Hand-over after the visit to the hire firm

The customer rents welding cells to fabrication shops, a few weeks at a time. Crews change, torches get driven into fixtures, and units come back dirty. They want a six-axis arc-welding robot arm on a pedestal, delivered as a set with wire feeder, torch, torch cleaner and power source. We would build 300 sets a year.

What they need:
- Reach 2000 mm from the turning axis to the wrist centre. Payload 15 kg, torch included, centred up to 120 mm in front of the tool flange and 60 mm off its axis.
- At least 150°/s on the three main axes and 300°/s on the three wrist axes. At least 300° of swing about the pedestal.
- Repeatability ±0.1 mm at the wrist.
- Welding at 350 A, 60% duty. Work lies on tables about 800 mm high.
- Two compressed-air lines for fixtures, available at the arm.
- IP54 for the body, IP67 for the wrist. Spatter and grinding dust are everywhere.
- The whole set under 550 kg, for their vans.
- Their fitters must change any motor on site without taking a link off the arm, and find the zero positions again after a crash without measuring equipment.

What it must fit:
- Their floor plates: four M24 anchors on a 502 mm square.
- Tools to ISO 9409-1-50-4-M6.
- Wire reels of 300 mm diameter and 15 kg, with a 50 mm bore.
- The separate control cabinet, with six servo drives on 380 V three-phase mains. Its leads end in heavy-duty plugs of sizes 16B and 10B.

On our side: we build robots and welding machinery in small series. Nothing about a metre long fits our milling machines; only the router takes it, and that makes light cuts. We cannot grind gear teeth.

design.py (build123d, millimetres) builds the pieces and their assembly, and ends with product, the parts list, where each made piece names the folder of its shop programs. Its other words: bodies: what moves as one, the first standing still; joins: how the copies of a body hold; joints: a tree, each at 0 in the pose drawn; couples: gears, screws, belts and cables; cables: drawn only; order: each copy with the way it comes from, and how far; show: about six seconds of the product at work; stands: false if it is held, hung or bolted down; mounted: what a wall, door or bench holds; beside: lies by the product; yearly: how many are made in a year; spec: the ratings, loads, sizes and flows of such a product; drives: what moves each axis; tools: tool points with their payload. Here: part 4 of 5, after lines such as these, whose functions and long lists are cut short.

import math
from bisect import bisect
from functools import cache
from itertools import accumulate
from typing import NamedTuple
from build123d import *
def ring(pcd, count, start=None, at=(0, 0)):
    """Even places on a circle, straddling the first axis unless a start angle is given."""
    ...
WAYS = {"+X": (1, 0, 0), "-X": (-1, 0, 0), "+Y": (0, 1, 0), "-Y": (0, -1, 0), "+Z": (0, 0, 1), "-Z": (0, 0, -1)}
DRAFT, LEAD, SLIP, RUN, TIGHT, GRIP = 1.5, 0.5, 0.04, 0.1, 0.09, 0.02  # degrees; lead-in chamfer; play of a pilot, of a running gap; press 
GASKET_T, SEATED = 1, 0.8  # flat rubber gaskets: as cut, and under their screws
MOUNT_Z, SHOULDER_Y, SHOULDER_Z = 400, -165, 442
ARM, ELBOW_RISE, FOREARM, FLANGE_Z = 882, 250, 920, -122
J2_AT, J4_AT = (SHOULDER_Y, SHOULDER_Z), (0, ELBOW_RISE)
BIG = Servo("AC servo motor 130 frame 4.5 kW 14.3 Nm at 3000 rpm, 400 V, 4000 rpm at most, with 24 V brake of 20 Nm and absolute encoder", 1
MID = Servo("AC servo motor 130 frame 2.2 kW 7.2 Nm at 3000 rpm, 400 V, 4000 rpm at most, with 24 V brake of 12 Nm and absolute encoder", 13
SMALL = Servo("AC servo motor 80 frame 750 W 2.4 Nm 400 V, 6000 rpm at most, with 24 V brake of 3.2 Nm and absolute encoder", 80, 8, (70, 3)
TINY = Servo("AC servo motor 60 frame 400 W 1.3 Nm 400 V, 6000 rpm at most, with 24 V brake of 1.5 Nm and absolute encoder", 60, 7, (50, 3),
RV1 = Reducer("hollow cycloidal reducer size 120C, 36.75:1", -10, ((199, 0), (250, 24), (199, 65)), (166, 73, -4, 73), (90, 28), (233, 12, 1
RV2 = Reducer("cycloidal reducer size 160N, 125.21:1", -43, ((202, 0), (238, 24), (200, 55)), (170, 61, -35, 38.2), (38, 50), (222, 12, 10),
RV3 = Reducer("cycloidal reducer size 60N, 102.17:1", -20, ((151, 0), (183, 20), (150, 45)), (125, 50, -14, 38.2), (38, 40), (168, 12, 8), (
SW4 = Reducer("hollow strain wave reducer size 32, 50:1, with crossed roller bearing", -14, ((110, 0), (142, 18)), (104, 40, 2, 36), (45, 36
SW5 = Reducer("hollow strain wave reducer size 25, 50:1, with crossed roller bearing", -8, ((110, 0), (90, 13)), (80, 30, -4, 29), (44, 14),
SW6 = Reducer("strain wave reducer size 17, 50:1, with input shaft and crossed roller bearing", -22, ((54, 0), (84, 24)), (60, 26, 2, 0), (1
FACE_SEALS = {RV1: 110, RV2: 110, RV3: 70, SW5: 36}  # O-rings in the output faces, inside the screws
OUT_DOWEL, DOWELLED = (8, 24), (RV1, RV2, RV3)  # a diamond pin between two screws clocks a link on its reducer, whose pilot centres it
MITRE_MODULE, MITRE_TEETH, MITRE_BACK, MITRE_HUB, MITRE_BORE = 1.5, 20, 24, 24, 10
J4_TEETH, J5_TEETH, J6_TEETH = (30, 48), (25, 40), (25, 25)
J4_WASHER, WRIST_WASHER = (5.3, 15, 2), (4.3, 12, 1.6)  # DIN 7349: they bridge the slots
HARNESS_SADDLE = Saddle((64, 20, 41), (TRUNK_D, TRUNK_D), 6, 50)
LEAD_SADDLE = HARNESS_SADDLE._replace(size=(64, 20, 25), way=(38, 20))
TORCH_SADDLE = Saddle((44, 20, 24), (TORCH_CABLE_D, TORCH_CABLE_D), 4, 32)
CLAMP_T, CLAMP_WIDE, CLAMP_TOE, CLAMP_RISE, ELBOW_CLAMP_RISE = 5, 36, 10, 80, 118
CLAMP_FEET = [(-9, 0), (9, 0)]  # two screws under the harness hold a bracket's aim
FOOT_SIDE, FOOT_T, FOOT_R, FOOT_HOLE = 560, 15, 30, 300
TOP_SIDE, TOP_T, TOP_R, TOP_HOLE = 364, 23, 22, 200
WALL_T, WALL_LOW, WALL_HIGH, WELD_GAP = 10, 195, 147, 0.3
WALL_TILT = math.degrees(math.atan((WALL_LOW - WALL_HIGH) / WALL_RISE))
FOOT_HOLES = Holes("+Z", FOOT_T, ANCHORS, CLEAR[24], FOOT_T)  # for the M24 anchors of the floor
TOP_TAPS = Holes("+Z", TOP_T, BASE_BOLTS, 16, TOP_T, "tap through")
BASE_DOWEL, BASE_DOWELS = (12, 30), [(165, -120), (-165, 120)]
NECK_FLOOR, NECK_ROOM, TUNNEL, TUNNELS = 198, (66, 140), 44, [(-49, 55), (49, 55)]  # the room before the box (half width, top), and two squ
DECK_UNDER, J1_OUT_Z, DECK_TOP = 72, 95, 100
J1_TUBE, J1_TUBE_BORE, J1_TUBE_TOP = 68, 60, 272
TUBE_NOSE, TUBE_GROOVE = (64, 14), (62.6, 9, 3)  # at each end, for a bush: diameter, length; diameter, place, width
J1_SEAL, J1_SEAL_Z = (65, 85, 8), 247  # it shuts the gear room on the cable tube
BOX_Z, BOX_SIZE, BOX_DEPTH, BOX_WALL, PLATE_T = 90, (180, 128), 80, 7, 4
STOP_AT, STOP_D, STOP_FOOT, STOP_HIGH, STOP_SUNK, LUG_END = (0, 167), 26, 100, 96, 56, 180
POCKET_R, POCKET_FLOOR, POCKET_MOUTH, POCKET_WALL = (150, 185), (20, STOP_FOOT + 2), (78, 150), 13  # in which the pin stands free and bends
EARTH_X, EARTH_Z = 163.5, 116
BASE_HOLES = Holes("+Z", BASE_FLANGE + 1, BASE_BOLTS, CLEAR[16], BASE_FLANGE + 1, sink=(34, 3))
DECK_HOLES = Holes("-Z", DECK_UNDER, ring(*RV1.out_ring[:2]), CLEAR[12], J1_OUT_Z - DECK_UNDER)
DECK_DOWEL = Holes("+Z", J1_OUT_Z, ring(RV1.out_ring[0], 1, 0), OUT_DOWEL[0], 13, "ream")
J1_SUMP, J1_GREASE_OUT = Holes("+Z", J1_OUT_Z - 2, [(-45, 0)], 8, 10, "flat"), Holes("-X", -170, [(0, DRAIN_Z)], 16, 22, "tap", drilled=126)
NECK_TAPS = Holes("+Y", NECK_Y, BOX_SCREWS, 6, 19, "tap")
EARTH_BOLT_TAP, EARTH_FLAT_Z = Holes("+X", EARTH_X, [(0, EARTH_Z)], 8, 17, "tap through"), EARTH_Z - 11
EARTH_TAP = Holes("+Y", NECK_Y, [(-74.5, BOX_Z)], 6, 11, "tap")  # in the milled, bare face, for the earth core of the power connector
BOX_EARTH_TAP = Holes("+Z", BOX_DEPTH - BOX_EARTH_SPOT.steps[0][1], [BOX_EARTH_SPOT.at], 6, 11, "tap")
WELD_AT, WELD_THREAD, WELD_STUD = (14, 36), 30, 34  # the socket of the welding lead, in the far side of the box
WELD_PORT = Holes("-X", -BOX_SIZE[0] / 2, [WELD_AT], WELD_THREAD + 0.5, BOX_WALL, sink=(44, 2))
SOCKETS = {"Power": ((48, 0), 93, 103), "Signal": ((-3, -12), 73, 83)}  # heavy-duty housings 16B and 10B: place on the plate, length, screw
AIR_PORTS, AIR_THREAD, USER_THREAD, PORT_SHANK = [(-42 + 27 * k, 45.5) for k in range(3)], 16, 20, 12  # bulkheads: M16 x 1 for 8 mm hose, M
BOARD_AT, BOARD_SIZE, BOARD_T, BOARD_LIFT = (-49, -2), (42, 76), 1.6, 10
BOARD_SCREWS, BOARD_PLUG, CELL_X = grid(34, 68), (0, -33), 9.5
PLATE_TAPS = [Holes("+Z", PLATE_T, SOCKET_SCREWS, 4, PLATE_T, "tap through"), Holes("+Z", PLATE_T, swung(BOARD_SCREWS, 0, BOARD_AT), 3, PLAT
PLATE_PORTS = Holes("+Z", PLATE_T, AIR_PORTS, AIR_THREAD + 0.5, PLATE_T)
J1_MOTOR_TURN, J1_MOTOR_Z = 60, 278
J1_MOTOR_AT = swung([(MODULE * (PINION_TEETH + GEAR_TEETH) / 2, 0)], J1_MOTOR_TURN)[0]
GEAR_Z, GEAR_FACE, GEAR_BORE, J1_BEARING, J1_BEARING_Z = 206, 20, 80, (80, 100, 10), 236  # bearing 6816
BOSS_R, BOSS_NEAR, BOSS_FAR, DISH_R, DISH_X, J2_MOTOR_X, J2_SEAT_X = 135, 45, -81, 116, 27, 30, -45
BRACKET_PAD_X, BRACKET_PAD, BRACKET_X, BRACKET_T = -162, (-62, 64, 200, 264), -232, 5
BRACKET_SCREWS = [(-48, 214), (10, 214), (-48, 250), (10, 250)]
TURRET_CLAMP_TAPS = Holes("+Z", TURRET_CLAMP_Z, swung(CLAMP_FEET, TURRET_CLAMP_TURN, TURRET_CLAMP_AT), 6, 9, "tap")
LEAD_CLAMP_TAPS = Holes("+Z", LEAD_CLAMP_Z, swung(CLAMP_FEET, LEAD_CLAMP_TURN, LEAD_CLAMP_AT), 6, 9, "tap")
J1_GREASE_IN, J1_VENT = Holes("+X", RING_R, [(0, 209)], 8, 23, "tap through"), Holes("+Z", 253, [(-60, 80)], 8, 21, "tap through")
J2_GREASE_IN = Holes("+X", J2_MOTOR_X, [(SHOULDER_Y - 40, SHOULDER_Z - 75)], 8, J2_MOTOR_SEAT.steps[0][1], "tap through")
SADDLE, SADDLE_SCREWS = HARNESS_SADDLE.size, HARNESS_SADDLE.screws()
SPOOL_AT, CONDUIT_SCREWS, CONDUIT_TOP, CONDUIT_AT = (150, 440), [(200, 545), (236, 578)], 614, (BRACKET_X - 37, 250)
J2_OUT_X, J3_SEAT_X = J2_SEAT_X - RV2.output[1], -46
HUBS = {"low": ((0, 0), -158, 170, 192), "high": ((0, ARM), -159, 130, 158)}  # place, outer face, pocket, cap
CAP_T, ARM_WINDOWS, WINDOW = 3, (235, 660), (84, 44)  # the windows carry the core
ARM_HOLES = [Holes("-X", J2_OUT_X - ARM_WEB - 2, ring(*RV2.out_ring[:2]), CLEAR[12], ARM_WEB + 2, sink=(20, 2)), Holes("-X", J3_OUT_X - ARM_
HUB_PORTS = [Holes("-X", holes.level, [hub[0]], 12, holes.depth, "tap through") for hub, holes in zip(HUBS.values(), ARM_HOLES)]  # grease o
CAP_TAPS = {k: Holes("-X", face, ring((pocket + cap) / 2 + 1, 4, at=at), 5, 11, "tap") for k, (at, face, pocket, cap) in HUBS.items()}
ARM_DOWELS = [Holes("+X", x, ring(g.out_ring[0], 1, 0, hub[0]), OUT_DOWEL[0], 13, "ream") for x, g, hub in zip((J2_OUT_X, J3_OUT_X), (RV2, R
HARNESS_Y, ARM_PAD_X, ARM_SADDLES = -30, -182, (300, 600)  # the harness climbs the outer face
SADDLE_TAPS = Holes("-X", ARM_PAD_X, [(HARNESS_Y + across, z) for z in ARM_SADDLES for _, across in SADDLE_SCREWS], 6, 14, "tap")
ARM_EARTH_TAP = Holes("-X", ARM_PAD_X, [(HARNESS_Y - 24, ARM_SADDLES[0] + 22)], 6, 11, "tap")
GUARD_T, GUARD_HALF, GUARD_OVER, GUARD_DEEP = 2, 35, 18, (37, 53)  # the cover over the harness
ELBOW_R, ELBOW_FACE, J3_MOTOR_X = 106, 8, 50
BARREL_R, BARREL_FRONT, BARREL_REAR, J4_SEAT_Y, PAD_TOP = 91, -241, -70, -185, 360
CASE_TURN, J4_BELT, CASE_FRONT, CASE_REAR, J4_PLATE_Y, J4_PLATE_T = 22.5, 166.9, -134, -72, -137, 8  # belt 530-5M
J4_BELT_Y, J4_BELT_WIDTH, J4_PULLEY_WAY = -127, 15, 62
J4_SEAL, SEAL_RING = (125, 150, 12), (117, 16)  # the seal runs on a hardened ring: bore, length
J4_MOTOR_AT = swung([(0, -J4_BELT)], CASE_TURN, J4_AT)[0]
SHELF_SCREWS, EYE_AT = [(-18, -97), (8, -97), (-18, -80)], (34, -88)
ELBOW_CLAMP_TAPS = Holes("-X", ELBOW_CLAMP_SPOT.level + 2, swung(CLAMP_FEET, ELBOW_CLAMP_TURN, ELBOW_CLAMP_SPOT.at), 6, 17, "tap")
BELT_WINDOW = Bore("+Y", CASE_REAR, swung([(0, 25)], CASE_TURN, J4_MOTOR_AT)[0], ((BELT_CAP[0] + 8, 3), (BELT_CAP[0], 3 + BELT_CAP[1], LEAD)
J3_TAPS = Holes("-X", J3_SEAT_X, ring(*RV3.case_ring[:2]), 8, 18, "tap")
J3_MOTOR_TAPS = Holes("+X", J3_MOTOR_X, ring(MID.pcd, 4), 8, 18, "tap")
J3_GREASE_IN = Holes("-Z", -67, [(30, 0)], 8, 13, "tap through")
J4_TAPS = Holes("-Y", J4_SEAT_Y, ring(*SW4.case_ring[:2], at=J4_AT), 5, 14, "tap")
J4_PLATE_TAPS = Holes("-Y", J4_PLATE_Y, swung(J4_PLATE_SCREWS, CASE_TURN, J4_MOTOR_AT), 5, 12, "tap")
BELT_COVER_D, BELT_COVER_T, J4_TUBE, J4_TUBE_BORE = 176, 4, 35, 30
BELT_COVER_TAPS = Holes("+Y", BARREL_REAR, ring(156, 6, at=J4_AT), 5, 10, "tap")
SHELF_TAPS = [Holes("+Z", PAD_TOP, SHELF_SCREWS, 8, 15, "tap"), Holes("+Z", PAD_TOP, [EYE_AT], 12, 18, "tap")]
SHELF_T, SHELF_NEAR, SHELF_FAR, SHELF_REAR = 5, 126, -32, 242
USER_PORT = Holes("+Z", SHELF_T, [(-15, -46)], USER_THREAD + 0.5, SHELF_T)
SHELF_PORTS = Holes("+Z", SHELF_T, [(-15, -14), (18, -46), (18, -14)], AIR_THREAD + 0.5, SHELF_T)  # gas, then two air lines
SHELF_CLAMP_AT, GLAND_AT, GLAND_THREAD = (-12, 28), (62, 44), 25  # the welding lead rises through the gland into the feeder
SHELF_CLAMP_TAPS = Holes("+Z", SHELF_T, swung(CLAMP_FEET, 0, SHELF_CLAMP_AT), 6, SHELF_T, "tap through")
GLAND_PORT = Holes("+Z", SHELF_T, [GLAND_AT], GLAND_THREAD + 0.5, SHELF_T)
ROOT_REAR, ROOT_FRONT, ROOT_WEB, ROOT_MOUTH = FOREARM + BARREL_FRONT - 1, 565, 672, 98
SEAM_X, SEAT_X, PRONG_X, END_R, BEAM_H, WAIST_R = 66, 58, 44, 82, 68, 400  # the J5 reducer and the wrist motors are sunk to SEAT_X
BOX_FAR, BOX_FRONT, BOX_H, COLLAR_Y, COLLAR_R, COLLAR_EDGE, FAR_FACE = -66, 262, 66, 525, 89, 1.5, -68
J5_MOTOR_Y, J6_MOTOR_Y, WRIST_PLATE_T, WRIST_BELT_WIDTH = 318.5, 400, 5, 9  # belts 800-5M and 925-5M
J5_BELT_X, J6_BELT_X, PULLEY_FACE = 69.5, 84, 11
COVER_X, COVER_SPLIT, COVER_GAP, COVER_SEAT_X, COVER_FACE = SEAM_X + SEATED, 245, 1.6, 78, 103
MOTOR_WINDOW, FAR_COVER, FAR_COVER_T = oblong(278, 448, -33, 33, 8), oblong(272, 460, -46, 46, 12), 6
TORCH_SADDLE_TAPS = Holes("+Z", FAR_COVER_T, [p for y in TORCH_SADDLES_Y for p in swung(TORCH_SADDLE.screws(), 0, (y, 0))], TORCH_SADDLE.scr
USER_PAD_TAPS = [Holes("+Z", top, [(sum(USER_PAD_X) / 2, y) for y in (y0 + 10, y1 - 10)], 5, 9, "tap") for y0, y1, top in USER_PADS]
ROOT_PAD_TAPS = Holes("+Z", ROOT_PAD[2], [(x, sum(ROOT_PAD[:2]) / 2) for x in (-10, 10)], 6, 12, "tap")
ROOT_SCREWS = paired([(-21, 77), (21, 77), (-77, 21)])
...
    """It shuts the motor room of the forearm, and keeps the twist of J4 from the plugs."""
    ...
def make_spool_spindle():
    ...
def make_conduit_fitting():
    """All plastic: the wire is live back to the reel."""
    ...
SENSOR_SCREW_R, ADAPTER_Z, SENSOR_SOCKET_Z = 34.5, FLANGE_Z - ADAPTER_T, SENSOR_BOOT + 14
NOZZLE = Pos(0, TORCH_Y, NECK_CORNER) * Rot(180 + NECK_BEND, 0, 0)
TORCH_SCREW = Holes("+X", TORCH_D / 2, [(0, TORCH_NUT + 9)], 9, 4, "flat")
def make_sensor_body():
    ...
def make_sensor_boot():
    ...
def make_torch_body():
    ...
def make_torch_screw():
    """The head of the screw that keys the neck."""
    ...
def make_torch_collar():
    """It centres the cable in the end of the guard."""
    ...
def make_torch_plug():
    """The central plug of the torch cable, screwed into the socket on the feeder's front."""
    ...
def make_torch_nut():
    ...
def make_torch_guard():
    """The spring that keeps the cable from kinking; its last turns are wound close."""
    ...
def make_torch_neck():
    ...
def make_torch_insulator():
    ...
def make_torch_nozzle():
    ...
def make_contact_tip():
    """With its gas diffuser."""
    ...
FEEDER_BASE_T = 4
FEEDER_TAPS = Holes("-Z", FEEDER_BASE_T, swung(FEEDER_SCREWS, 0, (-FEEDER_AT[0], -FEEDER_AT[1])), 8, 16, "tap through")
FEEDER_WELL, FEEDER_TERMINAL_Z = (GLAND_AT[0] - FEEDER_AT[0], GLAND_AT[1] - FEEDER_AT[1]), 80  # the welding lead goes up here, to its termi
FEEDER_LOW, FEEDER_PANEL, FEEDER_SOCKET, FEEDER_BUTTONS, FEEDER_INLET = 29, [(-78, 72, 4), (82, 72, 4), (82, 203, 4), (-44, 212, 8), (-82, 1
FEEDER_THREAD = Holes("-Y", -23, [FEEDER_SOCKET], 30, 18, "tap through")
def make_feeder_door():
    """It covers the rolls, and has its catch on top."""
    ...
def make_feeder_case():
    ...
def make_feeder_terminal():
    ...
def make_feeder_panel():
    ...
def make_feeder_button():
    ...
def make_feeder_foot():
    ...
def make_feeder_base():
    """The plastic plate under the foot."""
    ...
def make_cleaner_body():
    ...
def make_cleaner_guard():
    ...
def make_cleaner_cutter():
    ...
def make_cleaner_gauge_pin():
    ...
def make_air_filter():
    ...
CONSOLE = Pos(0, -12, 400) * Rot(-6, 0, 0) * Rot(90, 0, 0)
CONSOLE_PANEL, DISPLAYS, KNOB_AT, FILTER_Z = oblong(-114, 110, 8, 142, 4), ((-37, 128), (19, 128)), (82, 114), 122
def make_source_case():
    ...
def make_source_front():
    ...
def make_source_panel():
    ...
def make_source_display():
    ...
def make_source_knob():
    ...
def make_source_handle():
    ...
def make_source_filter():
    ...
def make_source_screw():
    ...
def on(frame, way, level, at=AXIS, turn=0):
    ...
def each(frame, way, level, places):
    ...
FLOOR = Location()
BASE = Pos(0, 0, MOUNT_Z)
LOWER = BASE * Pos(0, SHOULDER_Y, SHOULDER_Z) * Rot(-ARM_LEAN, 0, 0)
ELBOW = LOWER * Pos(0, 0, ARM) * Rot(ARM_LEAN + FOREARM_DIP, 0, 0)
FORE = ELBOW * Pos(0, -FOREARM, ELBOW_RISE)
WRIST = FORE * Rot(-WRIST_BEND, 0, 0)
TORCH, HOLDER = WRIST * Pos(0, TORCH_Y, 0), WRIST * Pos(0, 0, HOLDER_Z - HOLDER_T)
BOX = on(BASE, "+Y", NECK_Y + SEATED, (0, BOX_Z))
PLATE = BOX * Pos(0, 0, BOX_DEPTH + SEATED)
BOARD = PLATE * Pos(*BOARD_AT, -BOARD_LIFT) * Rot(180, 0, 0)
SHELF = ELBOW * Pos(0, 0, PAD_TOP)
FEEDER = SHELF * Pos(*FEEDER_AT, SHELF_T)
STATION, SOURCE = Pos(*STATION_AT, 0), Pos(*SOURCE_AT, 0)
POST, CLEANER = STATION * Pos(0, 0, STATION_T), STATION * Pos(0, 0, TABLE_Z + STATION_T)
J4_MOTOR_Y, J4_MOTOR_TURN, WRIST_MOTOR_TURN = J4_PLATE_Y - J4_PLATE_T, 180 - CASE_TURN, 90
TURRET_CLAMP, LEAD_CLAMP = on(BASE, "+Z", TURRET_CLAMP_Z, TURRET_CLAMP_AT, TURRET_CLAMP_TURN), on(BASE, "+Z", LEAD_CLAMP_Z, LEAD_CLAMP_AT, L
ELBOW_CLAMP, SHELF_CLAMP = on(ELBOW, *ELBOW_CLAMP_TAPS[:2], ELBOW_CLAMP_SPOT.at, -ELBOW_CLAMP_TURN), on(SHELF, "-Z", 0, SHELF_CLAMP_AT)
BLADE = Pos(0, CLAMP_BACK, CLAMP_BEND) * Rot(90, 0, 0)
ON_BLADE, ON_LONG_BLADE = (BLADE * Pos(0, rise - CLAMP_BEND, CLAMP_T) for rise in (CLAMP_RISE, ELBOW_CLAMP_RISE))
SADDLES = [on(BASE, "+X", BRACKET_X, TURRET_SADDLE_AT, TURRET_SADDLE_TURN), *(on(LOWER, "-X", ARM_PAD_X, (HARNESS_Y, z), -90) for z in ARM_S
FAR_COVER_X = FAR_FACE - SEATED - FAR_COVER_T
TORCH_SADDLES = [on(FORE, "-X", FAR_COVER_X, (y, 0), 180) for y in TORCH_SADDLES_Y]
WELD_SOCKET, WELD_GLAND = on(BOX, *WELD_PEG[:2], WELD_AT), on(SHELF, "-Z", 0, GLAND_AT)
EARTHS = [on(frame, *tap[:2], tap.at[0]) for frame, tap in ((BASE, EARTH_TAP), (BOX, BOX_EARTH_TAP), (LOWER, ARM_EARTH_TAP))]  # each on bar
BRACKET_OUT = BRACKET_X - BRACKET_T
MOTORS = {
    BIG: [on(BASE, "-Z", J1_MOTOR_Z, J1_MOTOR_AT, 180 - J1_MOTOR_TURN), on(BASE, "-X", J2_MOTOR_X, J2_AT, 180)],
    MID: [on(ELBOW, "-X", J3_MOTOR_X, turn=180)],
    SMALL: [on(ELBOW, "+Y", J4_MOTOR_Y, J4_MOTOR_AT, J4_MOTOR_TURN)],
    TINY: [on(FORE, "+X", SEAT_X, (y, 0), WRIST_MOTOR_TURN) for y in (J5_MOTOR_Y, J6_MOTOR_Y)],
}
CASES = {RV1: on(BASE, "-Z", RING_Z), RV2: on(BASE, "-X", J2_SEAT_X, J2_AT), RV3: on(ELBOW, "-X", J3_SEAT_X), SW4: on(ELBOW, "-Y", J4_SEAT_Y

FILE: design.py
PINION = BASE * Pos(*J1_MOTOR_AT, PINION_Z) * Rot(0, 0, 180 + J1_MOTOR_TURN)
J4_PULLEYS = on(ELBOW, "+Y", J4_BELT_Y, J4_MOTOR_AT, J4_MOTOR_TURN), on(ELBOW, "+Y", J4_BELT_Y, J4_AT)
J5_PULLEYS = on(FORE, "+X", J5_BELT_X, (J5_MOTOR_Y, 0), WRIST_MOTOR_TURN), on(FORE, "+X", J5_BELT_X)
J6_PULLEYS = on(FORE, "+X", J6_BELT_X, (J6_MOTOR_Y, 0), WRIST_MOTOR_TURN), on(WRIST, "+X", J6_BELT_X)
CROSS, MITRE_TURN = on(WRIST, "+X", 0), 180 / MITRE_TEETH
MITRES = CROSS, on(WRIST, "-Z", 0, turn=MITRE_TURN)
END_WASHER_X = J6_BELT_X + PULLEY_FACE + PULLEY_FLANGE - J6_DRIVEN.pocket[1]


def plug_places(m):
    return [on(motor, "-Y", -m.frame / 2, (0, -z)) for motor in MOTORS[m] for z in m.plugs]


def bearing_places(m):
    return [motor * Pos(0, 0, z) for motor in MOTORS[m] for z in motor_bearings(m)[0]]


def motor_screws(motor, m):
    return each(motor, "-Z", -m.flange, ring(m.pcd, 4))


def case_screws(g, sunk=0):
    start, end = reducer_flange(g)
    return each(CASES[g], "-Z" if g is SW5 else "+Z", start if g is SW5 else end - sunk, ring(*g.case_ring[:2]))


def set_screw_place(place, p):
    return on(place, *p.set_tap()[:2], p.set_tap().at[0])


def seats(frame, holes, lift=0):
    """Where the heads bear: in the counterbores, or lift above the face."""
    return [place * Pos(0, 0, lift - (holes.sink[1] if holes.sink else 0)) for place in each(frame, holes.way, holes.level, holes.at)]


def saddle_screws(s, *places):
    return [screw for place in places for screw in each(place, "+Z", s.size[2], s.screws())]


SCREWS = {  # ISO 4762, class 12.9, all set with threadlocker: body, thread, length, places
    "Box screw": ("ground", 6, 100, seats(BASE, NECK_TAPS, BOX_DEPTH + PLATE_T + 2 * SEATED)),
    "Earth screw": ("ground", 6, 10, [place * Pos(0, 0, 1.7) for place in EARTHS[:2]]),
    "Arm earth screw": ("lower arm", 6, 10, [EARTHS[2] * Pos(0, 0, 1.7)]),
    "Turret saddle screw": ("turret", 6, 50, saddle_screws(HARNESS_SADDLE, SADDLES[0], SADDLES[3])),
    "Lead saddle screw": ("turret", 6, 30, saddle_screws(LEAD_SADDLE, LEAD_CLAMP * ON_BLADE)),
    "Elbow saddle screw": ("elbow", 6, 50, saddle_screws(HARNESS_SADDLE, *SADDLES[4:])),
    "Torch saddle screw": ("forearm", 4, 30, saddle_screws(TORCH_SADDLE, *TORCH_SADDLES)),
    "Turret clamp screw": ("turret", 6, 12, seats(BASE, TURRET_CLAMP_TAPS, CLAMP_T) + seats(BASE, LEAD_CLAMP_TAPS, CLAMP_T)),
    "Elbow clamp screw": ("elbow", 6, 20, seats(ELBOW, ELBOW_CLAMP_TAPS, CLAMP_T)),
    "Shelf clamp screw": ("elbow", 6, 12, each(SHELF_CLAMP, "+Z", CLAMP_T, CLAMP_FEET)),
    "Arm saddle screw": ("lower arm", 6, 55, seats(LOWER, SADDLE_TAPS, SADDLE[2] + GUARD_T)),
    "Socket screw": ("ground", 4, 8, seats(PLATE, PLATE_TAPS[0], 4)),
    "Board screw": ("ground", 3, 6, each(BOARD, "+Z", BOARD_T, BOARD_SCREWS)),
    "J1 output screw": ("ground", 12, 40, seats(BASE, DECK_HOLES)),
    "J1 case screw": ("turret", 10, 40, case_screws(RV1)),
    "Gear screw": ("j1 gear", 6, 25, seats(BASE * Pos(0, 0, GEAR_Z), GEAR_HOLES)),
    "Pinion screw": ("j1 rotor", 6, 20, [on(PINION, "-Z", PINION_POCKET[1] - 3)]),
    "J1 motor screw": ("turret", 8, 30, motor_screws(MOTORS[BIG][0], BIG)),
    "J2 motor screw": ("turret", 8, 30, motor_screws(MOTORS[BIG][1], BIG)),
    "J2 case screw": ("turret", 10, 40, case_screws(RV2)),
    "J2 input screw": ("j2 rotor", 6, 45, [MOTORS[BIG][1] * Pos(0, 0, BIG.shaft[1] + INPUT_SCREW)]),
    "Bracket screw": ("turret", 8, 90, each(BASE, "-X", BRACKET_OUT, BRACKET_SCREWS)),
    "Conduit bracket screw": ("turret", 5, 8, each(BASE, "-X", BRACKET_OUT - CONDUIT_T, CONDUIT_SCREWS)),
    "Spindle screw": ("turret", 12, 30, [on(BASE, "+X", BRACKET_X, SPOOL_AT)]),
    "J2 output screw": ("lower arm", 12, 40, seats(LOWER, ARM_HOLES[0])),
    "J3 output screw": ("lower arm", 10, 40, seats(LOWER, ARM_HOLES[1])),
    "Cap screw": ("lower arm", 5, 12, [place for taps in CAP_TAPS.values() for place in seats(LOWER, taps, CAP_T)]),
    "J3 case screw": ("elbow", 8, 35, case_screws(RV3)),
    "J3 motor screw": ("elbow", 8, 30, motor_screws(MOTORS[MID][0], MID)),
    "J3 input screw": ("j3 rotor", 6, 45, [MOTORS[MID][0] * Pos(0, 0, MID.shaft[1] + INPUT_SCREW)]),
    "J4 case screw": ("elbow", 5, 30, case_screws(SW4)),
    "J4 pulley screw": ("j4 input", 4, 20, seats(J4_PULLEYS[1], J4_DRIVEN.holes[0])),
    "J4 motor screw": ("elbow", 6, 14, motor_screws(MOTORS[SMALL][0], SMALL)),
    "J4 plate screw": ("elbow", 5, 20, seats(ELBOW, J4_PLATE_TAPS, J4_PLATE_T + J4_WASHER[2])),
    "Belt cover screw": ("elbow", 5, 12, seats(ELBOW, BELT_COVER_TAPS, BELT_COVER_T + SEATED)),
    "Shelf screw": ("elbow", 8, 16, seats(ELBOW, SHELF_TAPS[0], SHELF_T)),
    "Feeder screw": ("elbow", 8, 20, seats(FEEDER, FEEDER_TAPS, SHELF_T + FEEDER_BASE_T)),
    "J4 output screw": ("forearm", 6, 35, seats(FORE, ROOT_HOLES)),
    "Collar screw": ("forearm", 6, 35, each(FORE, "-Y", ROOT_SEAT_Y, ROOT_SCREWS)),
    "J5 case screw": ("forearm", 4, 16, case_screws(SW5)),
    "J5 motor screw": ("forearm", 5, 12, motor_screws(MOTORS[TINY][0], TINY)),
    "J6 motor screw": ("forearm", 5, 12, motor_screws(MOTORS[TINY][1], TINY)),
    "Wrist plate screw": ("forearm", 4, 16, seats(FORE, WRIST_PLATE_TAPS, WRIST_PLATE_T + WRIST_WASHER[2])),
    "Side cover screw": ("forearm", 4, 20, each(FORE, "+X", COVER_SEAT_X, COVER_TAPS.at)),
    "Motor cover screw": ("forearm", 4, 14, seats(FORE, FAR_TAPS, FAR_COVER_T + SEATED)),

    "J5 pulley screw": ("j5 input", 3, 12, seats(J5_PULLEYS[1], J5_DRIVEN.holes[0])),
    "J5 output screw": ("wrist", 5, 16, seats(WRIST, WRIST_HOLES)),
    "J6 case screw": ("wrist", 4, 30, case_screws(SW6, 4.5)),
    "Shaft end screw": ("cross shaft", 4, 10, [CROSS * Pos(0, 0, END_WASHER_X + 1.5)]),
    "Flange screw": ("flange", 4, 16, seats(WRIST * Pos(0, 0, FLANGE_Z), FLANGE_HOLES[0])),
    "Adapter screw": ("flange", 6, 20, seats(WRIST * Pos(0, 0, ADAPTER_Z), ADAPTER_HOLES[0])),
    "Sensor screw": ("flange", 4, 10, [on(WRIST * Rot(0, 0, turn), "+X", SENSOR_SCREW_R, (0, ADAPTER_Z + ADAPTER_T / 2)) for turn in ADAPTER_TURNS]),
    "Holder screw": ("flange", 5, 30, seats(HOLDER, HOLDER_HOLES)),
    "Clamp screw": ("flange", 6, 25, seats(HOLDER * Pos(0, TORCH_Y, 0), CLAMP_HOLES)),
    "Cleaner screw": ("ground", 8, 16, each(CLEANER, "+Z", 8, CLEANER_SCREWS)),
    "Tray screw": ("ground", 5, 8, seats(POST, POST_TAPS, TRAY_T)),
    "Filter screw": ("ground", 5, 8, seats(POST, FILTER_TAPS, 3)),
}


def screws(name):
    _, d, long, places = SCREWS[name]
    return [place * cap_screw(d, long) for place in places]


GREASE_PLUGS = [place for frame, port in ((BASE, J1_GREASE_IN), (BASE, J1_VENT), (BASE, J2_GREASE_IN), (ELBOW, J3_GREASE_IN), (WRIST, WRIST_GREASE)) for place in seats(frame, port, -1.8)]
OUT_DOWELS = [place * Rot(180, 0, 0) for frame, hole in zip((BASE, LOWER, LOWER), (DECK_DOWEL, *ARM_DOWELS)) for place in seats(frame, hole)]
USER_SOCKET, TORCH_PLUG = on(SHELF, "-Z", 0, USER_PORT.at[0]), on(FEEDER, *FEEDER_THREAD[:2], FEEDER_SOCKET)
BASE_FITTINGS, SHELF_FITTINGS = seats(PLATE, PLATE_PORTS), each(SHELF, "-Z", 0, SHELF_PORTS.at)
WRIST_PLUGS, WRIST_PLUG_X, GAUGE_AT = [at for at in WRIST_HOLES.at if at[1] < 0], WRIST_FAR, (34, 42, 304)
SOURCE_SIDES = each(SOURCE, "+X", SOURCE_HALF, SOURCE_SCREWS) + each(SOURCE, "-X", -SOURCE_HALF, SOURCE_SCREWS)

if __name__ == "__main__":
    assembly = Compound(children=[
        make_pedestal_foot(),  # Pedestal foot
        *[place * make_floor_anchor() for place in seats(FLOOR, FOOT_HOLES)],  # Floor anchor
        *[Rot(0, 0, turn) * Pos(0, WALL_T - WALL_LOW, FOOT_T) * Rot(90 - WALL_TILT, 0, 0) * make_pedestal_side() for turn in (0, 90, 180, 270)],  # Pedestal side
        Pos(0, 0, MOUNT_Z - TOP_T) * make_pedestal_top(),  # Pedestal top
        BASE * make_base(),  # Base
        *[place * pin(BASE_DOWEL[0] + GRIP / 2, BASE_DOWEL[1]) for place in each(BASE, "+Z", 12 - BASE_DOWEL[1], BASE_DOWELS)],  # Base dowel
        *[place * diamond_pin(*halved(OUT_DOWEL)) for place in OUT_DOWELS],  # Reducer dowel
        *[place * set_screw(J1_GREASE_OUT.d, 16) for place in seats(BASE, J1_GREASE_OUT, -2.5)],  # Drain plug
        *[place * washer(17, 30, 3) for place in seats(BASE, BASE_HOLES)],  # Base washer
        *[place * hexagon(24, 10, 16, 45) for place in seats(BASE, BASE_HOLES, 3)],  # Base bolt
        on(BASE, "+Z", STOP_FOOT, STOP_AT) * make_stop_pin(),  # Stop pin
        BASE * Pos(0, 0, POCKET_MOUTH[1]) * make_stop_cover(),  # Stop cover
        on(BASE, "+X", EARTH_X, (0, EARTH_Z)) * washer(8.4, 15, 0.8),  # Earth washer
        on(BASE, "+X", EARTH_X + 0.8, (0, EARTH_Z)) * hexagon(13, 5.3, 8, 16),  # Earth bolt
        *[place * Pos(0, 0, 0.7) * washer(6.4, 12, 1) for place in EARTHS],  # Earth lug
        *[place * washer(6.4, 11, 0.7) for place in EARTHS],  # Earth lock washer
        on(BASE, "-Y", NECK_FLOOR - 1, TUNNELS[0]) * make_trunk_grommet(),  # Trunk grommet
        on(BASE, "-Y", NECK_FLOOR - 1, TUNNELS[1]) * make_neck_grommet(),  # Neck grommet
        BASE * Pos(0, 0, DECK_UNDER) * make_j1_cable_tube(),  # J1 cable tube
        *[place * make_tube_bush() for place in (on(BASE, "-Z", DECK_UNDER - TUBE_COLLAR - TUBE_NOSE[1]), on(BASE, "+Z", J1_TUBE_TOP))],  # Tube bush
        on(BASE, "-Z", J1_SEAL_Z + J1_SEAL[2]) * lip_seal(J1_SEAL),  # J1 lip seal
        *[place * Pos(0, 0, -SEATED) * make_box_gasket() for place in (BOX, PLATE)],  # Box gasket
        BOX * make_connector_box(),  # Connector box
        WELD_SOCKET * make_weld_socket(),  # Weld socket
        on(BOX, "+X", WELD_PORT.level + BOX_WALL, WELD_AT) * lock_nut(36, WELD_THREAD, 6),  # Weld socket nut
        PLATE * make_connector_plate(),  # Connector plate
        on(PLATE, "+Z", PLATE_T, SOCKETS["Power"][0]) * socket("Power"),  # Power connector
        on(PLATE, "+Z", PLATE_T, SOCKETS["Signal"][0]) * socket("Signal"),  # Signal connector
        *[place * bulkhead(AIR_THREAD, 17, 20, 8) for place in BASE_FITTINGS + SHELF_FITTINGS],  # Air fitting
        *[place * lock_nut(19, AIR_THREAD, 4) for place in each(PLATE, "-Z", 0, AIR_PORTS) + seats(SHELF, SHELF_PORTS)],  # Fitting nut
        *[place * hexagon(5.5, BOARD_LIFT, 3, PLATE_T, bore=3) for place in each(PLATE, "-Z", 0, PLATE_TAPS[1].at)],  # Board spacer
        BOARD * make_battery_board(),  # Battery board
        CASES[RV1] * reducer_case(RV1),  # J1 reducer case
        CASES[RV1] * o_ring(pilot_d(RV1), pilot_z(RV1), 2),  # J1 reducer O-ring
        CASES[RV1] * reducer_output(RV1),  # J1 reducer output
        CASES[RV1] * face_ring(RV1),  # J1 reducer face ring
        CASES[RV1] * make_j1_reducer_input(),  # J1 reducer input
        CASES[RV2] * reducer_case(RV2),  # J2 reducer case
        CASES[RV2] * o_ring(pilot_d(RV2), pilot_z(RV2), 2),  # J2 reducer O-ring
        on(LOWER, "-X", J2_SEAT_X) * reducer_output(RV2),  # J2 reducer output
        CASES[RV2] * face_ring(RV2),  # J2 reducer face ring
        CASES[RV2] * Rot(0, 0, 180) * input_gear(RV2, BIG, J2_MOTOR_X - J2_SEAT_X),  # J2 reducer input
        CASES[RV3] * reducer_case(RV3),  # J3 reducer case
        CASES[RV3] * o_ring(pilot_d(RV3), pilot_z(RV3), 2),  # J3 reducer O-ring
        on(LOWER, "-X", J3_SEAT_X, (0, ARM)) * reducer_output(RV3),  # J3 reducer output
        CASES[RV3] * face_ring(RV3),  # J3 reducer face ring
        CASES[RV3] * Rot(0, 0, 180) * input_gear(RV3, MID, J3_MOTOR_X - J3_SEAT_X),  # J3 reducer input
        CASES[SW4] * reducer_case(SW4),  # J4 reducer case
        CASES[SW4] * o_ring(pilot_d(SW4), pilot_z(SW4), 2),  # J4 reducer O-ring
        CASES[SW4] * reducer_output(SW4),  # J4 reducer output
        CASES[SW4] * make_j4_reducer_input(),  # J4 reducer input
        CASES[SW5] * reducer_case(SW5),  # J5 reducer case
        CASES[SW5] * o_ring(pilot_d(SW5), pilot_z(SW5), 2),  # J5 reducer O-ring
        on(WRIST, "-X", SEAT_X) * reducer_output(SW5),  # J5 reducer output
        CASES[SW5] * face_ring(SW5),  # J5 reducer face ring
        CASES[SW5] * make_j5_reducer_input(),  # J5 reducer input
        CASES[SW6] * reducer_case(SW6),  # J6 reducer case
        CASES[SW6] * o_ring(pilot_d(SW6), pilot_z(SW6), 2),  # J6 reducer O-ring
        CASES[SW6] * reducer_output(SW6),  # J6 reducer output
        CASES[SW6] * Rot(0, 0, MITRE_TURN) * make_j6_reducer_input(),  # J6 reducer input
        *[place * motor_housing(BIG) for place in MOTORS[BIG]],  # Shoulder motor housing
        *[place * motor_stator(BIG) for place in MOTORS[BIG]],  # Shoulder motor stator
        *[place * motor_rotor(BIG) for place in MOTORS[BIG]],  # Shoulder motor rotor
        *[place * motor_brake(BIG) for place in MOTORS[BIG]],  # Shoulder motor brake
        *[place * motor_encoder(BIG) for place in MOTORS[BIG]],  # Shoulder motor encoder
        *[place * motor_bearing(BIG) for place in bearing_places(BIG)],  # Shoulder motor bearing
        *[place * motor_plug(BIG) for place in plug_places(BIG)],  # Shoulder motor plug
        *[place * o_ring(BIG.pilot[0], 3, 2) for place in MOTORS[BIG]],  # Shoulder motor O-ring
        *[place * motor_housing(MID) for place in MOTORS[MID]],  # J3 motor housing
        *[place * motor_stator(MID) for place in MOTORS[MID]],  # J3 motor stator
        *[place * motor_rotor(MID) for place in MOTORS[MID]],  # J3 motor rotor
        *[place * motor_brake(MID) for place in MOTORS[MID]],  # J3 motor brake
        *[place * motor_encoder(MID) for place in MOTORS[MID]],  # J3 motor encoder
        *[place * motor_bearing(MID) for place in bearing_places(MID)],  # J3 motor bearing
        *[place * motor_plug(MID) for place in plug_places(MID)],  # J3 motor plug
        *[place * o_ring(MID.pilot[0], 3, 2) for place in MOTORS[MID]],  # J3 motor O-ring
        *[place * motor_housing(SMALL) for place in MOTORS[SMALL]],  # J4 motor housing
        *[place * motor_stator(SMALL) for place in MOTORS[SMALL]],  # J4 motor stator
        *[place * motor_rotor(SMALL) for place in MOTORS[SMALL]],  # J4 motor rotor
        *[place * motor_brake(SMALL) for place in MOTORS[SMALL]],  # J4 motor brake
        *[place * motor_encoder(SMALL) for place in MOTORS[SMALL]],  # J4 motor encoder
        *[place * motor_bearing(SMALL) for place in bearing_places(SMALL)],  # J4 motor bearing
        *[place * motor_plug(SMALL) for place in plug_places(SMALL)],  # J4 motor plug
        *[place * motor_housing(TINY) for place in MOTORS[TINY]],  # Wrist motor housing
        *[place * motor_stator(TINY) for place in MOTORS[TINY]],  # Wrist motor stator
        *[place * motor_rotor(TINY) for place in MOTORS[TINY]],  # Wrist motor rotor
        *[place * motor_brake(TINY) for place in MOTORS[TINY]],  # Wrist motor brake
        *[place * motor_encoder(TINY) for place in MOTORS[TINY]],  # Wrist motor encoder
        *[place * motor_bearing(TINY) for place in bearing_places(TINY)],  # Wrist motor bearing
        *[place * motor_plug(TINY) for place in plug_places(TINY)],  # Wrist motor plug
        BASE * make_turret(),  # Turret
        BASE * Pos(0, 0, GEAR_Z) * make_centre_gear(),  # Centre gear
        BASE * Pos(0, 0, J1_BEARING_Z) * gear_bearing_ring(True),  # Gear bearing outer ring
        BASE * Pos(0, 0, J1_BEARING_Z) * gear_bearing_ring(False),  # Gear bearing inner ring
        PINION * make_j1_pinion(),  # J1 pinion
        PINION * Pos(0, 0, PINION_POCKET[1] - 3) * washer(6.6, 28, 3),  # Pinion washer
        *[place * make_bracket_spacer() for place in each(BASE, "+X", BRACKET_X, BRACKET_SCREWS)],  # Bracket spacer
        on(BASE, "+X", BRACKET_OUT) * make_spool_bracket(),  # Spool bracket
        on(BASE, "+X", BRACKET_OUT - CONDUIT_T) * make_conduit_bracket(),  # Conduit bracket
        on(BASE, "+Z", CONDUIT_TOP, CONDUIT_AT) * make_conduit_fitting(),  # Conduit fitting
        on(BASE, "-Z", CONDUIT_TOP - CONDUIT_T, CONDUIT_AT) * lock_nut(22, 16, 6),  # Conduit nut
        on(BASE, "-X", BRACKET_OUT, SPOOL_AT) * make_spool_spindle(),  # Spool spindle
        *[place * BLADE * make_clamp_bracket() for place in (TURRET_CLAMP, LEAD_CLAMP, SHELF_CLAMP)],  # Clamp bracket
        *[place * saddle(HARNESS_SADDLE) for place in SADDLES],  # Harness saddle
        LEAD_CLAMP * ON_BLADE * saddle(LEAD_SADDLE),  # Lead saddle
        *[place * set_screw(8, 10) for place in GREASE_PLUGS],  # Grease plug
        *[place * set_screw(12, 12) for port in HUB_PORTS for place in seats(LOWER, port, -1)],  # Hub plug
        LOWER * make_lower_arm(),  # Lower arm
        on(LOWER, "+X", ARM_PAD_X - SADDLE[2] - GUARD_T) * make_harness_cover(),  # Harness cover
        on(LOWER, "-X", HUBS["low"][1]) * make_shoulder_cap(),  # Shoulder cap
        on(LOWER, "-X", HUBS["high"][1], (0, ARM)) * make_elbow_cap(),  # Elbow cap
        ELBOW * make_elbow_housing(),  # Elbow housing
        on(ELBOW, "+Y", BARREL_FRONT, J4_AT) * lip_seal(J4_SEAL),  # J4 lip seal
        on(ELBOW, "+Y", CASE_REAR - BELT_WINDOW.steps[1][1], BELT_WINDOW.at) * make_belt_cap(),  # Belt cap
        on(ELBOW, "-Y", J4_PLATE_Y, J4_MOTOR_AT, CASE_TURN) * make_j4_motor_plate(),  # J4 motor plate
        *[place * washer(*J4_WASHER) for place in seats(ELBOW, J4_PLATE_TAPS, J4_PLATE_T)],  # J4 plate washer
        J4_PULLEYS[0] * pulley(J4_DRIVER),  # J4 motor pulley
        J4_PULLEYS[1] * pulley(J4_DRIVEN),  # J4 pulley
        on(ELBOW, "+Y", J4_BELT_Y + 1, J4_AT, 90 - CASE_TURN) * belt(J4_TEETH, J4_BELT, J4_BELT_WIDTH),  # J4 belt
        on(ELBOW, "+Y", BARREL_REAR, J4_AT) * make_belt_gasket(),  # Belt gasket
        on(ELBOW, "+Y", BARREL_REAR + SEATED, J4_AT) * make_belt_cover(),  # Belt cover
        on(ELBOW, "+Y", BARREL_REAR + SEATED + BELT_COVER_T, J4_AT) * make_v_ring(),  # V-ring seal
        ELBOW_CLAMP * BLADE * make_elbow_clamp_bracket(),  # Elbow clamp bracket
        SHELF * make_feeder_shelf(),  # Feeder shelf
        SHELF * Pos(*EYE_AT, SHELF_T) * make_eye_bolt(),  # Eye bolt
        USER_SOCKET * bulkhead(USER_THREAD, 24, 16, 14),  # User socket
        *[place * lock_nut(24, USER_THREAD, 4) for place in seats(SHELF, USER_PORT)],  # Socket nut
        WELD_GLAND * make_weld_gland(),  # Weld gland
        *[place * lock_nut(30, GLAND_THREAD, 4) for place in seats(SHELF, GLAND_PORT)],  # Gland nut
        FEEDER * make_feeder_case(),  # Feeder case
        FEEDER * make_feeder_door(),  # Feeder door
        FEEDER * make_feeder_panel(),  # Feeder panel
        FEEDER * make_feeder_foot(),  # Feeder foot
        FEEDER * make_feeder_base(),  # Feeder base
        on(FEEDER, "+Z", FEEDER_TERMINAL_Z, FEEDER_WELL) * make_feeder_terminal(),  # Feeder terminal
        on(FEEDER, "-Y", -1, FEEDER_BUTTONS[0]) * make_feeder_button(),  # Feeder button
        TORCH_PLUG * make_torch_plug(),  # Torch plug
        FORE * make_forearm_root(),  # Forearm root
        on(FORE, "+Y", ROOT_REAR) * make_seal_ring(),  # Seal ring
        on(FORE, "+Y", ROOT_WEB) * make_j4_cable_tube(),  # J4 cable tube
        FORE * make_forearm(),  # Forearm
        on(FORE, "-Y", ROOT_FRONT + ROOT_DOWEL.depth, COLLAR_DOWELS[0]) * pin(COLLAR_DOWEL[0] + GRIP / 2, COLLAR_DOWEL[1]),  # Collar dowel
        on(FORE, "-Y", ROOT_FRONT, COLLAR_DOWELS[1], 90) * diamond_pin(*halved(COLLAR_DOWEL)),  # Collar diamond pin
        *[on(FORE, "+X", SEAT_X, (y, 0)) * make_wrist_motor_plate() for y in (J5_MOTOR_Y, J6_MOTOR_Y)],  # Wrist motor plate
        *[place * washer(*WRIST_WASHER) for place in seats(FORE, WRIST_PLATE_TAPS, WRIST_PLATE_T)],  # Wrist plate washer
        J5_PULLEYS[0] * pulley(J5_DRIVER),  # J5 motor pulley
        J6_PULLEYS[0] * pulley(J6_DRIVER),  # J6 motor pulley
        *[set_screw_place(pulleys[0], p) * set_screw(p.set_screw) for pulleys, p in zip((J4_PULLEYS, J5_PULLEYS, J6_PULLEYS), DRIVERS)],  # Set screw
        J5_PULLEYS[1] * pulley(J5_DRIVEN),  # J5 pulley
        J6_PULLEYS[1] * pulley(J6_DRIVEN),  # J6 pulley
        on(FORE, "+X", J5_BELT_X + 1) * belt(J5_TEETH, J5_MOTOR_Y, WRIST_BELT_WIDTH),  # J5 belt
        on(FORE, "+X", J6_BELT_X + 1) * belt(J6_TEETH, J6_MOTOR_Y, WRIST_BELT_WIDTH),  # J6 belt
        on(FORE, "+X", SEAM_X) * make_cover_gasket(),  # Cover gasket
        FORE * make_front_cover(),  # Front cover
        FORE * make_rear_cover(),  # Rear cover
        FORE * make_cover_sealant(),  # Cover sealant
        on(FORE, "+X", COVER_FACE) * blanking_plug(PLUG_HOLE.d, 4, 20),  # Cover plug
        on(FORE, "+X", FAR_FACE - GASKET_T) * make_motor_gasket(),  # Motor gasket

        on(FORE, "+X", FAR_COVER_X) * make_motor_cover(),  # Motor cover
        *[place * saddle(TORCH_SADDLE) for place in TORCH_SADDLES],  # Torch cable saddle
        FORE * make_collar_grommet(),  # Collar grommet
        WRIST * make_wrist_housing(),  # Wrist housing
        *[place * blanking_plug(WRIST_HOLES.sink[0], 6, 13) for place in each(WRIST, "-X", WRIST_PLUG_X, WRIST_PLUGS)],  # Wrist plug
        CROSS * make_shaft_sleeve(),  # Shaft sleeve
        CROSS * Pos(0, 0, J5_OUT_X - WRIST_GLAND[1] + WRIST_CORD / 2) * make_wrist_o_ring(),  # Wrist O-ring
        on(WRIST, "-X", INNER_BEARING_X + SHAFT_BEARING[2] + SHAFT_SEAL[2] + 1) * lip_seal(SHAFT_SEAL),  # Shaft seal
        CROSS * make_cross_shaft(),  # Cross shaft
        CROSS * Pos(0, 0, INNER_BEARING_X + SHAFT_BEARING[2]) * make_bearing_spacer(),  # Bearing spacer
        *[CROSS * Pos(0, 0, x) * bearing_ring(SHAFT_BEARING, True) for x in (INNER_BEARING_X, OUTER_BEARING_X)],  # Shaft bearing outer ring
        *[CROSS * Pos(0, 0, x) * bearing_ring(SHAFT_BEARING, False) for x in (INNER_BEARING_X, OUTER_BEARING_X)],  # Shaft bearing inner ring
        CROSS * shaft_key(*SHAFT_KEYS[0]),  # Mitre key
        CROSS * shaft_key(*SHAFT_KEYS[1]),  # Pulley key
        CROSS * Pos(0, 0, END_WASHER_X) * washer(4.3, 16, 1.5),  # Shaft end washer
        *[place * make_mitre_gear() for place in MITRES],  # Mitre gear
        *[on(place, "+Y", (MITRE_BORE - SLIP) / 2 + 6, MITRE_TAP.at[0]) * set_screw(MITRE_TAP.d) for place in MITRES],  # Gear set screw
        WRIST * Pos(0, 0, FLANGE_Z) * make_tool_flange(),  # Tool flange
        on(WRIST, "-Z", FLANGE_Z, TOOL_DOWEL[0], -TOOL_DOWEL_TURN) * diamond_pin(*TOOL_PIN),  # Tool dowel
        WRIST * Pos(0, 0, ADAPTER_Z) * make_sensor_adapter(),  # Sensor adapter
        WRIST * make_sensor_body(),  # Sensor body
        WRIST * make_sensor_boot(),  # Sensor boot
        HOLDER * make_torch_holder(),  # Torch holder
        on(WRIST, "+Z", HOLDER_Z - HOLDER_DOWEL[1] / 2, HOLDER_DOWELS.at[0]) * pin(HOLDER_DOWEL[0] + GRIP / 2, HOLDER_DOWEL[1]),  # Holder dowel
        on(WRIST, "+Z", HOLDER_Z, HOLDER_DOWELS.at[1], 90) * diamond_pin(*halved(HOLDER_DOWEL)),  # Holder diamond pin
        *[place * pin(TORCH_PIN[0] + GRIP / 2, TORCH_PIN[1]) for place in seats(HOLDER, TORCH_PIN_HOLE, -TORCH_PIN_HOLE.depth)],  # Torch pin
        HOLDER * Pos(0, TORCH_Y, 0) * make_torch_clamp(),  # Torch clamp
        TORCH * make_torch_body(),  # Torch body
        TORCH * make_torch_nut(),  # Torch nut
        TORCH * make_torch_guard(),  # Torch guard
        TORCH * make_torch_collar(),  # Torch collar
        *[place * make_torch_screw() for place in seats(TORCH, TORCH_SCREW)],  # Torch screw
        WRIST * make_torch_neck(),  # Torch neck
        WRIST * NOZZLE * make_torch_insulator(),  # Torch insulator
        WRIST * NOZZLE * make_torch_nozzle(),  # Torch nozzle
        WRIST * NOZZLE * make_contact_tip(),  # Contact tip
        STATION * make_post_foot(),  # Post foot
        POST * make_post(),  # Post
        STATION * Pos(0, 0, TABLE_Z) * make_post_table(),  # Post table
        STATION * Pos(POST_SIDE / 2, 0, TRAY_Z) * make_spatter_tray(),  # Spatter tray
        POST * make_air_filter(),  # Air filter
        CLEANER * make_cleaner_body(),  # Cleaner body
        CLEANER * make_cleaner_guard(),  # Cleaner guard
        CLEANER * make_cleaner_cutter(),  # Cleaner cutter
        CLEANER * Pos(*GAUGE_AT) * make_cleaner_gauge_pin(),  # Cleaner gauge pin
        SOURCE * make_source_case(),  # Source case
        SOURCE * make_source_front(),  # Source front
        SOURCE * CONSOLE * make_source_panel(),  # Source panel
        *[place * make_source_display() for place in each(SOURCE * CONSOLE, "+Z", 1.5, DISPLAYS)],  # Source display
        on(SOURCE * CONSOLE, "+Z", 1.5, KNOB_AT) * make_source_knob(),  # Source knob
        *[SOURCE * Pos(0, y, SOURCE_HIGH) * make_source_handle() for y in SOURCE_HANDLES],  # Source handle
        SOURCE * Pos(-2, -20, FILTER_Z) * make_source_filter(),  # Source filter
        *[place * make_source_screw() for place in SOURCE_SIDES],  # Source screw
        *screws("Box screw"),  # Box screw
        *screws("Earth screw"),  # Earth screw
        *screws("Arm earth screw"),  # Arm earth screw
        *screws("Turret saddle screw"),  # Turret saddle screw
        *screws("Lead saddle screw"),  # Lead saddle screw
        *screws("Elbow saddle screw"),  # Elbow saddle screw
        *screws("Torch saddle screw"),  # Torch saddle screw
        *screws("Turret clamp screw"),  # Turret clamp screw
        *screws("Elbow clamp screw"),  # Elbow clamp screw
        *screws("Shelf clamp screw"),  # Shelf clamp screw
        *screws("Arm saddle screw"),  # Arm saddle screw
        *screws("Socket screw"),  # Socket screw
        *screws("Board screw"),  # Board screw
        *screws("J1 output screw"),  # J1 output screw
        *screws("J1 case screw"),  # J1 case screw
        *screws("Gear screw"),  # Gear screw
        *screws("Pinion screw"),  # Pinion screw
        *screws("J1 motor screw"),  # J1 motor screw
        *screws("J2 motor screw"),  # J2 motor screw
        *screws("J2 case screw"),  # J2 case screw
        *screws("J2 input screw"),  # J2 input screw
        *screws("Bracket screw"),  # Bracket screw
        *screws("Conduit bracket screw"),  # Conduit bracket screw
        *screws("Spindle screw"),  # Spindle screw
        *screws("J2 output screw"),  # J2 output screw
        *screws("J3 output screw"),  # J3 output screw
        *screws("Cap screw"),  # Cap screw
        *screws("J3 case screw"),  # J3 case screw
        *screws("J3 motor screw"),  # J3 motor screw
        *screws("J3 input screw"),  # J3 input screw
        *screws("J4 case screw"),  # J4 case screw
        *screws("J4 pulley screw"),  # J4 pulley screw
        *screws("J4 motor screw"),  # J4 motor screw
        *screws("J4 plate screw"),  # J4 plate screw
        *screws("Belt cover screw"),  # Belt cover screw
        *screws("Shelf screw"),  # Shelf screw
        *screws("Feeder screw"),  # Feeder screw
        *screws("J4 output screw"),  # J4 output screw
        *screws("Collar screw"),  # Collar screw
        *screws("J5 case screw"),  # J5 case screw
        *screws("J5 motor screw"),  # J5 motor screw
        *screws("J6 motor screw"),  # J6 motor screw
        *screws("Wrist plate screw"),  # Wrist plate screw
        *screws("Side cover screw"),  # Side cover screw
        *screws("Motor cover screw"),  # Motor cover screw
        *screws("J5 pulley screw"),  # J5 pulley screw
        *screws("J5 output screw"),  # J5 output screw
        *screws("J6 case screw"),  # J6 case screw
        *screws("Shaft end screw"),  # Shaft end screw
        *screws("Flange screw"),  # Flange screw
        *screws("Adapter screw"),  # Adapter screw
        *screws("Sensor screw"),  # Sensor screw
        *screws("Holder screw"),  # Holder screw
        *screws("Clamp screw"),  # Clamp screw
        *screws("Cleaner screw"),  # Cleaner screw
        *screws("Tray screw"),  # Tray screw
        *screws("Filter screw"),  # Filter screw
    ])

# ================================================================ the product
def copies(*names):
    """All copies of these pieces; a name that ends in a number is that copy alone."""
    return [name if name[-1].isdigit() else f"{name}-{k + 1}" for name in names for k in range(1 if name[-1].isdigit() else COUNTS.get(name, 1))]


def made(name, material, finish, *taps, **more):
    return {name: {"folder": name.lower().replace(" ", "_"), "material": material, "finish": finish, **({"threads": threads(*taps)} if taps else {}), **more}}


def bought(sold_as, material, finish, grams, *taps, male=(), **more):
    return {"bought": sold_as, "material": material, "finish": finish, "grams": round(grams, 1), "threads": threads(*taps) + [{"male": True, "d": d, "pitch": pitch, "from": [0, 0, 0], "to": [0, 0, -long]} for d, pitch, long in male], **more}


def bought_pulley(p, more):
    return bought(f"timing pulley HTD 5M, {p.teeth} teeth, {p.face} wide, two flanges, bore {p.bore} {more}", ALLOY, "aluminium", 0.0021 * ((4 * pulley_r(p.teeth) ** 2 - p.bore ** 2) * p.face + (p.hub[0] ** 2 - p.bore ** 2) * p.hub[1]), *[p.set_tap()] * bool(p.set_screw))


def fine_nut(flats, d, pitch, grams, high=4):
    return bought(f"lock nut M{d} x {pitch}, {flats} across flats", "brass C360", "nickel", grams, threads=[{"male": False, "d": d, "pitch": pitch, "from": [0, 0, high], "to": [0, 0, 0]}])


def bought_diamond_pin(d, shank, head):
    return bought(f"diamond locating pin {d} mm, hardened, shank m6 x {shank:g}, head f7 x {head:g}", "bearing steel 100Cr6", "steel", 0.00785 * diamond_pin(d, shank, head).volume)


def bought_saddle(s, grams):
    return bought(f"cable saddle {s.way[0]} x {s.way[1]} mm, two holes", "PA6-GF30", "black plastic", grams)


def point(frame, *at):
    return [round(v, 3) for v in (frame * Pos(*at)).position]


def heading(frame, way):
    return [round(v, 6) for v in (frame * Pos(*WAYS.get(way, way))).position - frame.position]


WHITE, BLACK, STEEL, ALLOY, RUBBER = "white paint", "black paint", "steel C45", "aluminium 6061-T6", "rubber NBR"
SERVOS = {"Shoulder": BIG, "J3": MID, "J4": SMALL, "Wrist": TINY}
REDUCERS = {"J1": RV1, "J2": RV2, "J3": RV3, "J4": SW4, "J5": SW5, "J6": SW6}
INPUT_TAPS = {RV1: [SLEEVE_TAPS], SW4: [J4_COLLAR_TAPS], SW5: [J5_COLLAR_TAPS]}
MOTOR_PARTS = {"housing": (ALLOY, BLACK, 0.33), "stator": (STEEL, "copper", 0.34), "rotor": (STEEL, "steel", 0.18), "brake": (STEEL, "zinc steel", 0.1), "encoder": ("PBT-GF30", "green plastic", 0.02), "bearing": ("bearing steel 100Cr6", "steel", 0.01), "plug": ("zinc", "zinc steel", 0.004)}  # share of the motor's mass
FEEDER_UNIT, TORCH_UNIT, SENSOR_UNIT = "robot MIG feeder, four rolls, 24 V 70 W with gas valve", "air-cooled robot MIG torch 350 A, insulated body, 45 degree neck", "torch collision sensor with switch"
CLEANER_UNIT, SOURCE_UNIT = "pneumatic torch cleaner with reamer, cutter and sprayer, 24 V", "inverter MIG power source 350 A, 380 V"
COUNTS = {
    **{name: len(row[3]) for name, row in SCREWS.items()},
    **{f"{name} motor {part}": len(MOTORS[m]) * {"bearing": 2, "plug": len(m.plugs)}.get(part, 1) for name, m in SERVOS.items() for part in (*MOTOR_PARTS, "O-ring")},
    **dict.fromkeys(("Pedestal side", "Base washer", "Base bolt", "Board spacer", "Bracket spacer", "Floor anchor"), 4),
    **dict.fromkeys(("Source display", "Source handle", "Base dowel", "Torch cable saddle"), 2),
    "J4 plate washer": len(J4_PLATE_TAPS.at), "Wrist plate washer": len(WRIST_PLATE_TAPS.at),
    "Air fitting": 2 * len(AIR_PORTS), "Fitting nut": len(BASE_FITTINGS + SHELF_FITTINGS), "Hub plug": len(HUB_PORTS), "Wrist plug": len(WRIST_PLUGS), "Source screw": len(SOURCE_SIDES),
}


def motor_copies(name, k=0, rotor=False):
    """The standing parts of one motor, and its rotor if asked for."""
    m = SERVOS[name]
    parts = {**dict.fromkeys(MOTOR_PARTS, 1), "bearing": 2, "plug": len(m.plugs), "rotor": int(rotor), "O-ring": int(m.frame > 100)}
    return [f"{name} motor {part}-{k * count + i + 1}" for part, count in parts.items() for i in range(count)]


def reducer_copies(joint):
    return copies(*(f"{joint} reducer {part}" for part in ("case", "O-ring", "output", "input", *["face ring"] * (REDUCERS[joint] in FACE_SEALS))))


FEEDER_PARTS = {"Feeder case": bought(FEEDER_UNIT, "ABS", "#2445dc plastic", 4500), "Feeder door": bought(FEEDER_UNIT, "ABS", "black plastic", 300), "Feeder panel": bought(FEEDER_UNIT, "ABS", "black plastic", 400, FEEDER_THREAD), "Feeder foot": bought(FEEDER_UNIT, ALLOY, "aluminium", 650, FEEDER_TAPS), "Feeder base": bought(FEEDER_UNIT, "ABS", "#2a2f9a plastic", 80), "Feeder terminal": bought(FEEDER_UNIT, "brass C360", "brass", 60), "Feeder button": bought(FEEDER_UNIT, "ABS", "orange plastic", 10)}
TORCH_PARTS = {"Torch body": bought(TORCH_UNIT, ALLOY, "aluminium", 380), "Torch nut": bought(TORCH_UNIT, "PA6-GF30", "black plastic", 80), "Torch guard": bought(TORCH_UNIT, "stainless steel 304", "stainless steel", 70), "Torch collar": bought(TORCH_UNIT, "PA6-GF30", "light grey plastic", 15), "Torch screw": bought(TORCH_UNIT, STEEL, "blackened steel", 2), "Torch neck": bought(TORCH_UNIT, "brass C260", "#77744a paint", 280), "Torch insulator": bought(TORCH_UNIT, "bakelite", "black plastic", 12), "Torch nozzle": bought(TORCH_UNIT, "copper", "nickel", 75), "Contact tip": bought(TORCH_UNIT, "copper", "copper", 40)}
CLEANER_PARTS = {"Cleaner body": bought(CLEANER_UNIT, ALLOY, BLACK, 8500), "Cleaner guard": bought(CLEANER_UNIT, "steel DC01", WHITE, 700), "Cleaner cutter": bought(CLEANER_UNIT, STEEL, "dark grey paint", 900), "Cleaner gauge pin": bought(CLEANER_UNIT, STEEL, "steel", 10)}
SOURCE_PARTS = {"Source case": bought(SOURCE_UNIT, "steel DC01", "#2452b8 paint", 45000), "Source front": bought(SOURCE_UNIT, "ABS", "#2b2b2e plastic", 2400), "Source panel": bought(SOURCE_UNIT, "PC", "light grey plastic", 200), "Source display": bought(SOURCE_UNIT, "PC", "#5a1414 plastic", 10), "Source knob": bought(SOURCE_UNIT, "ABS", "black plastic", 20), "Source handle": bought(SOURCE_UNIT, "PA6-GF30", "black plastic", 130), "Source filter": bought(SOURCE_UNIT, "PC", "white plastic", 50), "Source screw": bought(SOURCE_UNIT, STEEL, "zinc steel", 3)}
PIECES = {
    **made("Pedestal foot", "mild steel S235", BLACK), **made("Pedestal side", "mild steel S235", BLACK), **made("Pedestal top", "mild steel S235", BLACK, TOP_TAPS),
    **made("Base", "cast iron", BLACK, NECK_TAPS, EARTH_BOLT_TAP, EARTH_TAP, J1_GREASE_OUT), **made("Stop pin", "structural steel S355", "blackened steel"),
    **made("Connector box", "aluminium A356", BLACK, BOX_EARTH_TAP), **made("Connector plate", "mild steel S235", BLACK, *PLATE_TAPS), **made("Battery board", "FR4", "green plastic"),
    **made("J1 cable tube", STEEL, "blackened steel"), **made("J4 cable tube", ALLOY, "aluminium"),
    **made("Turret", "ductile iron", WHITE, *TURRET_TAPS),
    **made("Centre gear", "case-hardening steel 16MnCr5", "steel"), **made("J1 pinion", "case-hardening steel 16MnCr5", "steel"),
    **made("Bracket spacer", "mild steel S235", "blackened steel"), **made("Spool bracket", "mild steel S235", BLACK, CONDUIT_TAPS, BRACKET_SADDLE_TAPS), **made("Conduit bracket", "mild steel S235", BLACK),
    **made("Lower arm", "cast iron", WHITE, *CAP_TAPS.values(), *HUB_PORTS, SADDLE_TAPS, ARM_EARTH_TAP), **made("Harness cover", "aluminium 5052-H32", WHITE), **made("Shoulder cap", "aluminium 5052-H32", WHITE), **made("Elbow cap", "aluminium 5052-H32", WHITE),
    **made("Elbow housing", "aluminium A356", WHITE, J3_TAPS, J3_MOTOR_TAPS, J4_TAPS, J4_PLATE_TAPS, BELT_COVER_TAPS, ELBOW_CLAMP_TAPS, J3_GREASE_IN, *SHELF_TAPS), **made("Belt cover", "aluminium 5052-H32", WHITE),
    **made("J4 motor plate", "mild steel S235", WHITE, plate_taps(SMALL, J4_PLATE_T)), **made("Wrist motor plate", "mild steel S235", "blackened steel", plate_taps(TINY, WRIST_PLATE_T)),
    **made("Feeder shelf", "stainless steel 304", "stainless steel", SHELF_CLAMP_TAPS),
    **made("Forearm root", "aluminium A356", WHITE, ROOT_TAPS, ROOT_PAD_TAPS), **made("Forearm", "aluminium A356", WHITE, J5_TAPS, WRIST_PLATE_TAPS, COVER_TAPS, FAR_TAPS, *USER_PAD_TAPS),
    **made("Front cover", "aluminium A356", WHITE), **made("Rear cover", "aluminium A356", WHITE), **made("Cover gasket", RUBBER, "black rubber"), **made("Motor cover", "aluminium 5052-H32", WHITE, TORCH_SADDLE_TAPS),
    **made("Wrist housing", "aluminium A356", WHITE, J6_TAPS, WRIST_GREASE), **made("Shaft sleeve", STEEL, "steel"), **made("Cross shaft", "alloy steel 42CrMo4", "steel", SHAFT_TAP),
    **made("Tool flange", "alloy steel 42CrMo4", "steel", FLANGE_HOLES[1]), **made("Sensor adapter", ALLOY, "aluminium"),
    **made("Torch holder", ALLOY, "aluminium", HOLDER_TAPS), **made("Torch clamp", ALLOY, "aluminium"),
    **made("Post foot", "mild steel S235", BLACK), **made("Post", "mild steel S235", BLACK, POST_TAPS, FILTER_TAPS), **made("Post table", "mild steel S235", BLACK, TABLE_TAPS), **made("Spatter tray", "stainless steel 304", "stainless steel"),
    **made("Box gasket", RUBBER, "black rubber"), **made("Belt gasket", RUBBER, "black rubber"), **made("Motor gasket", RUBBER, "black rubber"), **made("Bearing spacer", STEEL, "steel"),
    **made("Seal ring", STEEL, "steel"), **made("Stop cover", RUBBER, "black rubber"),
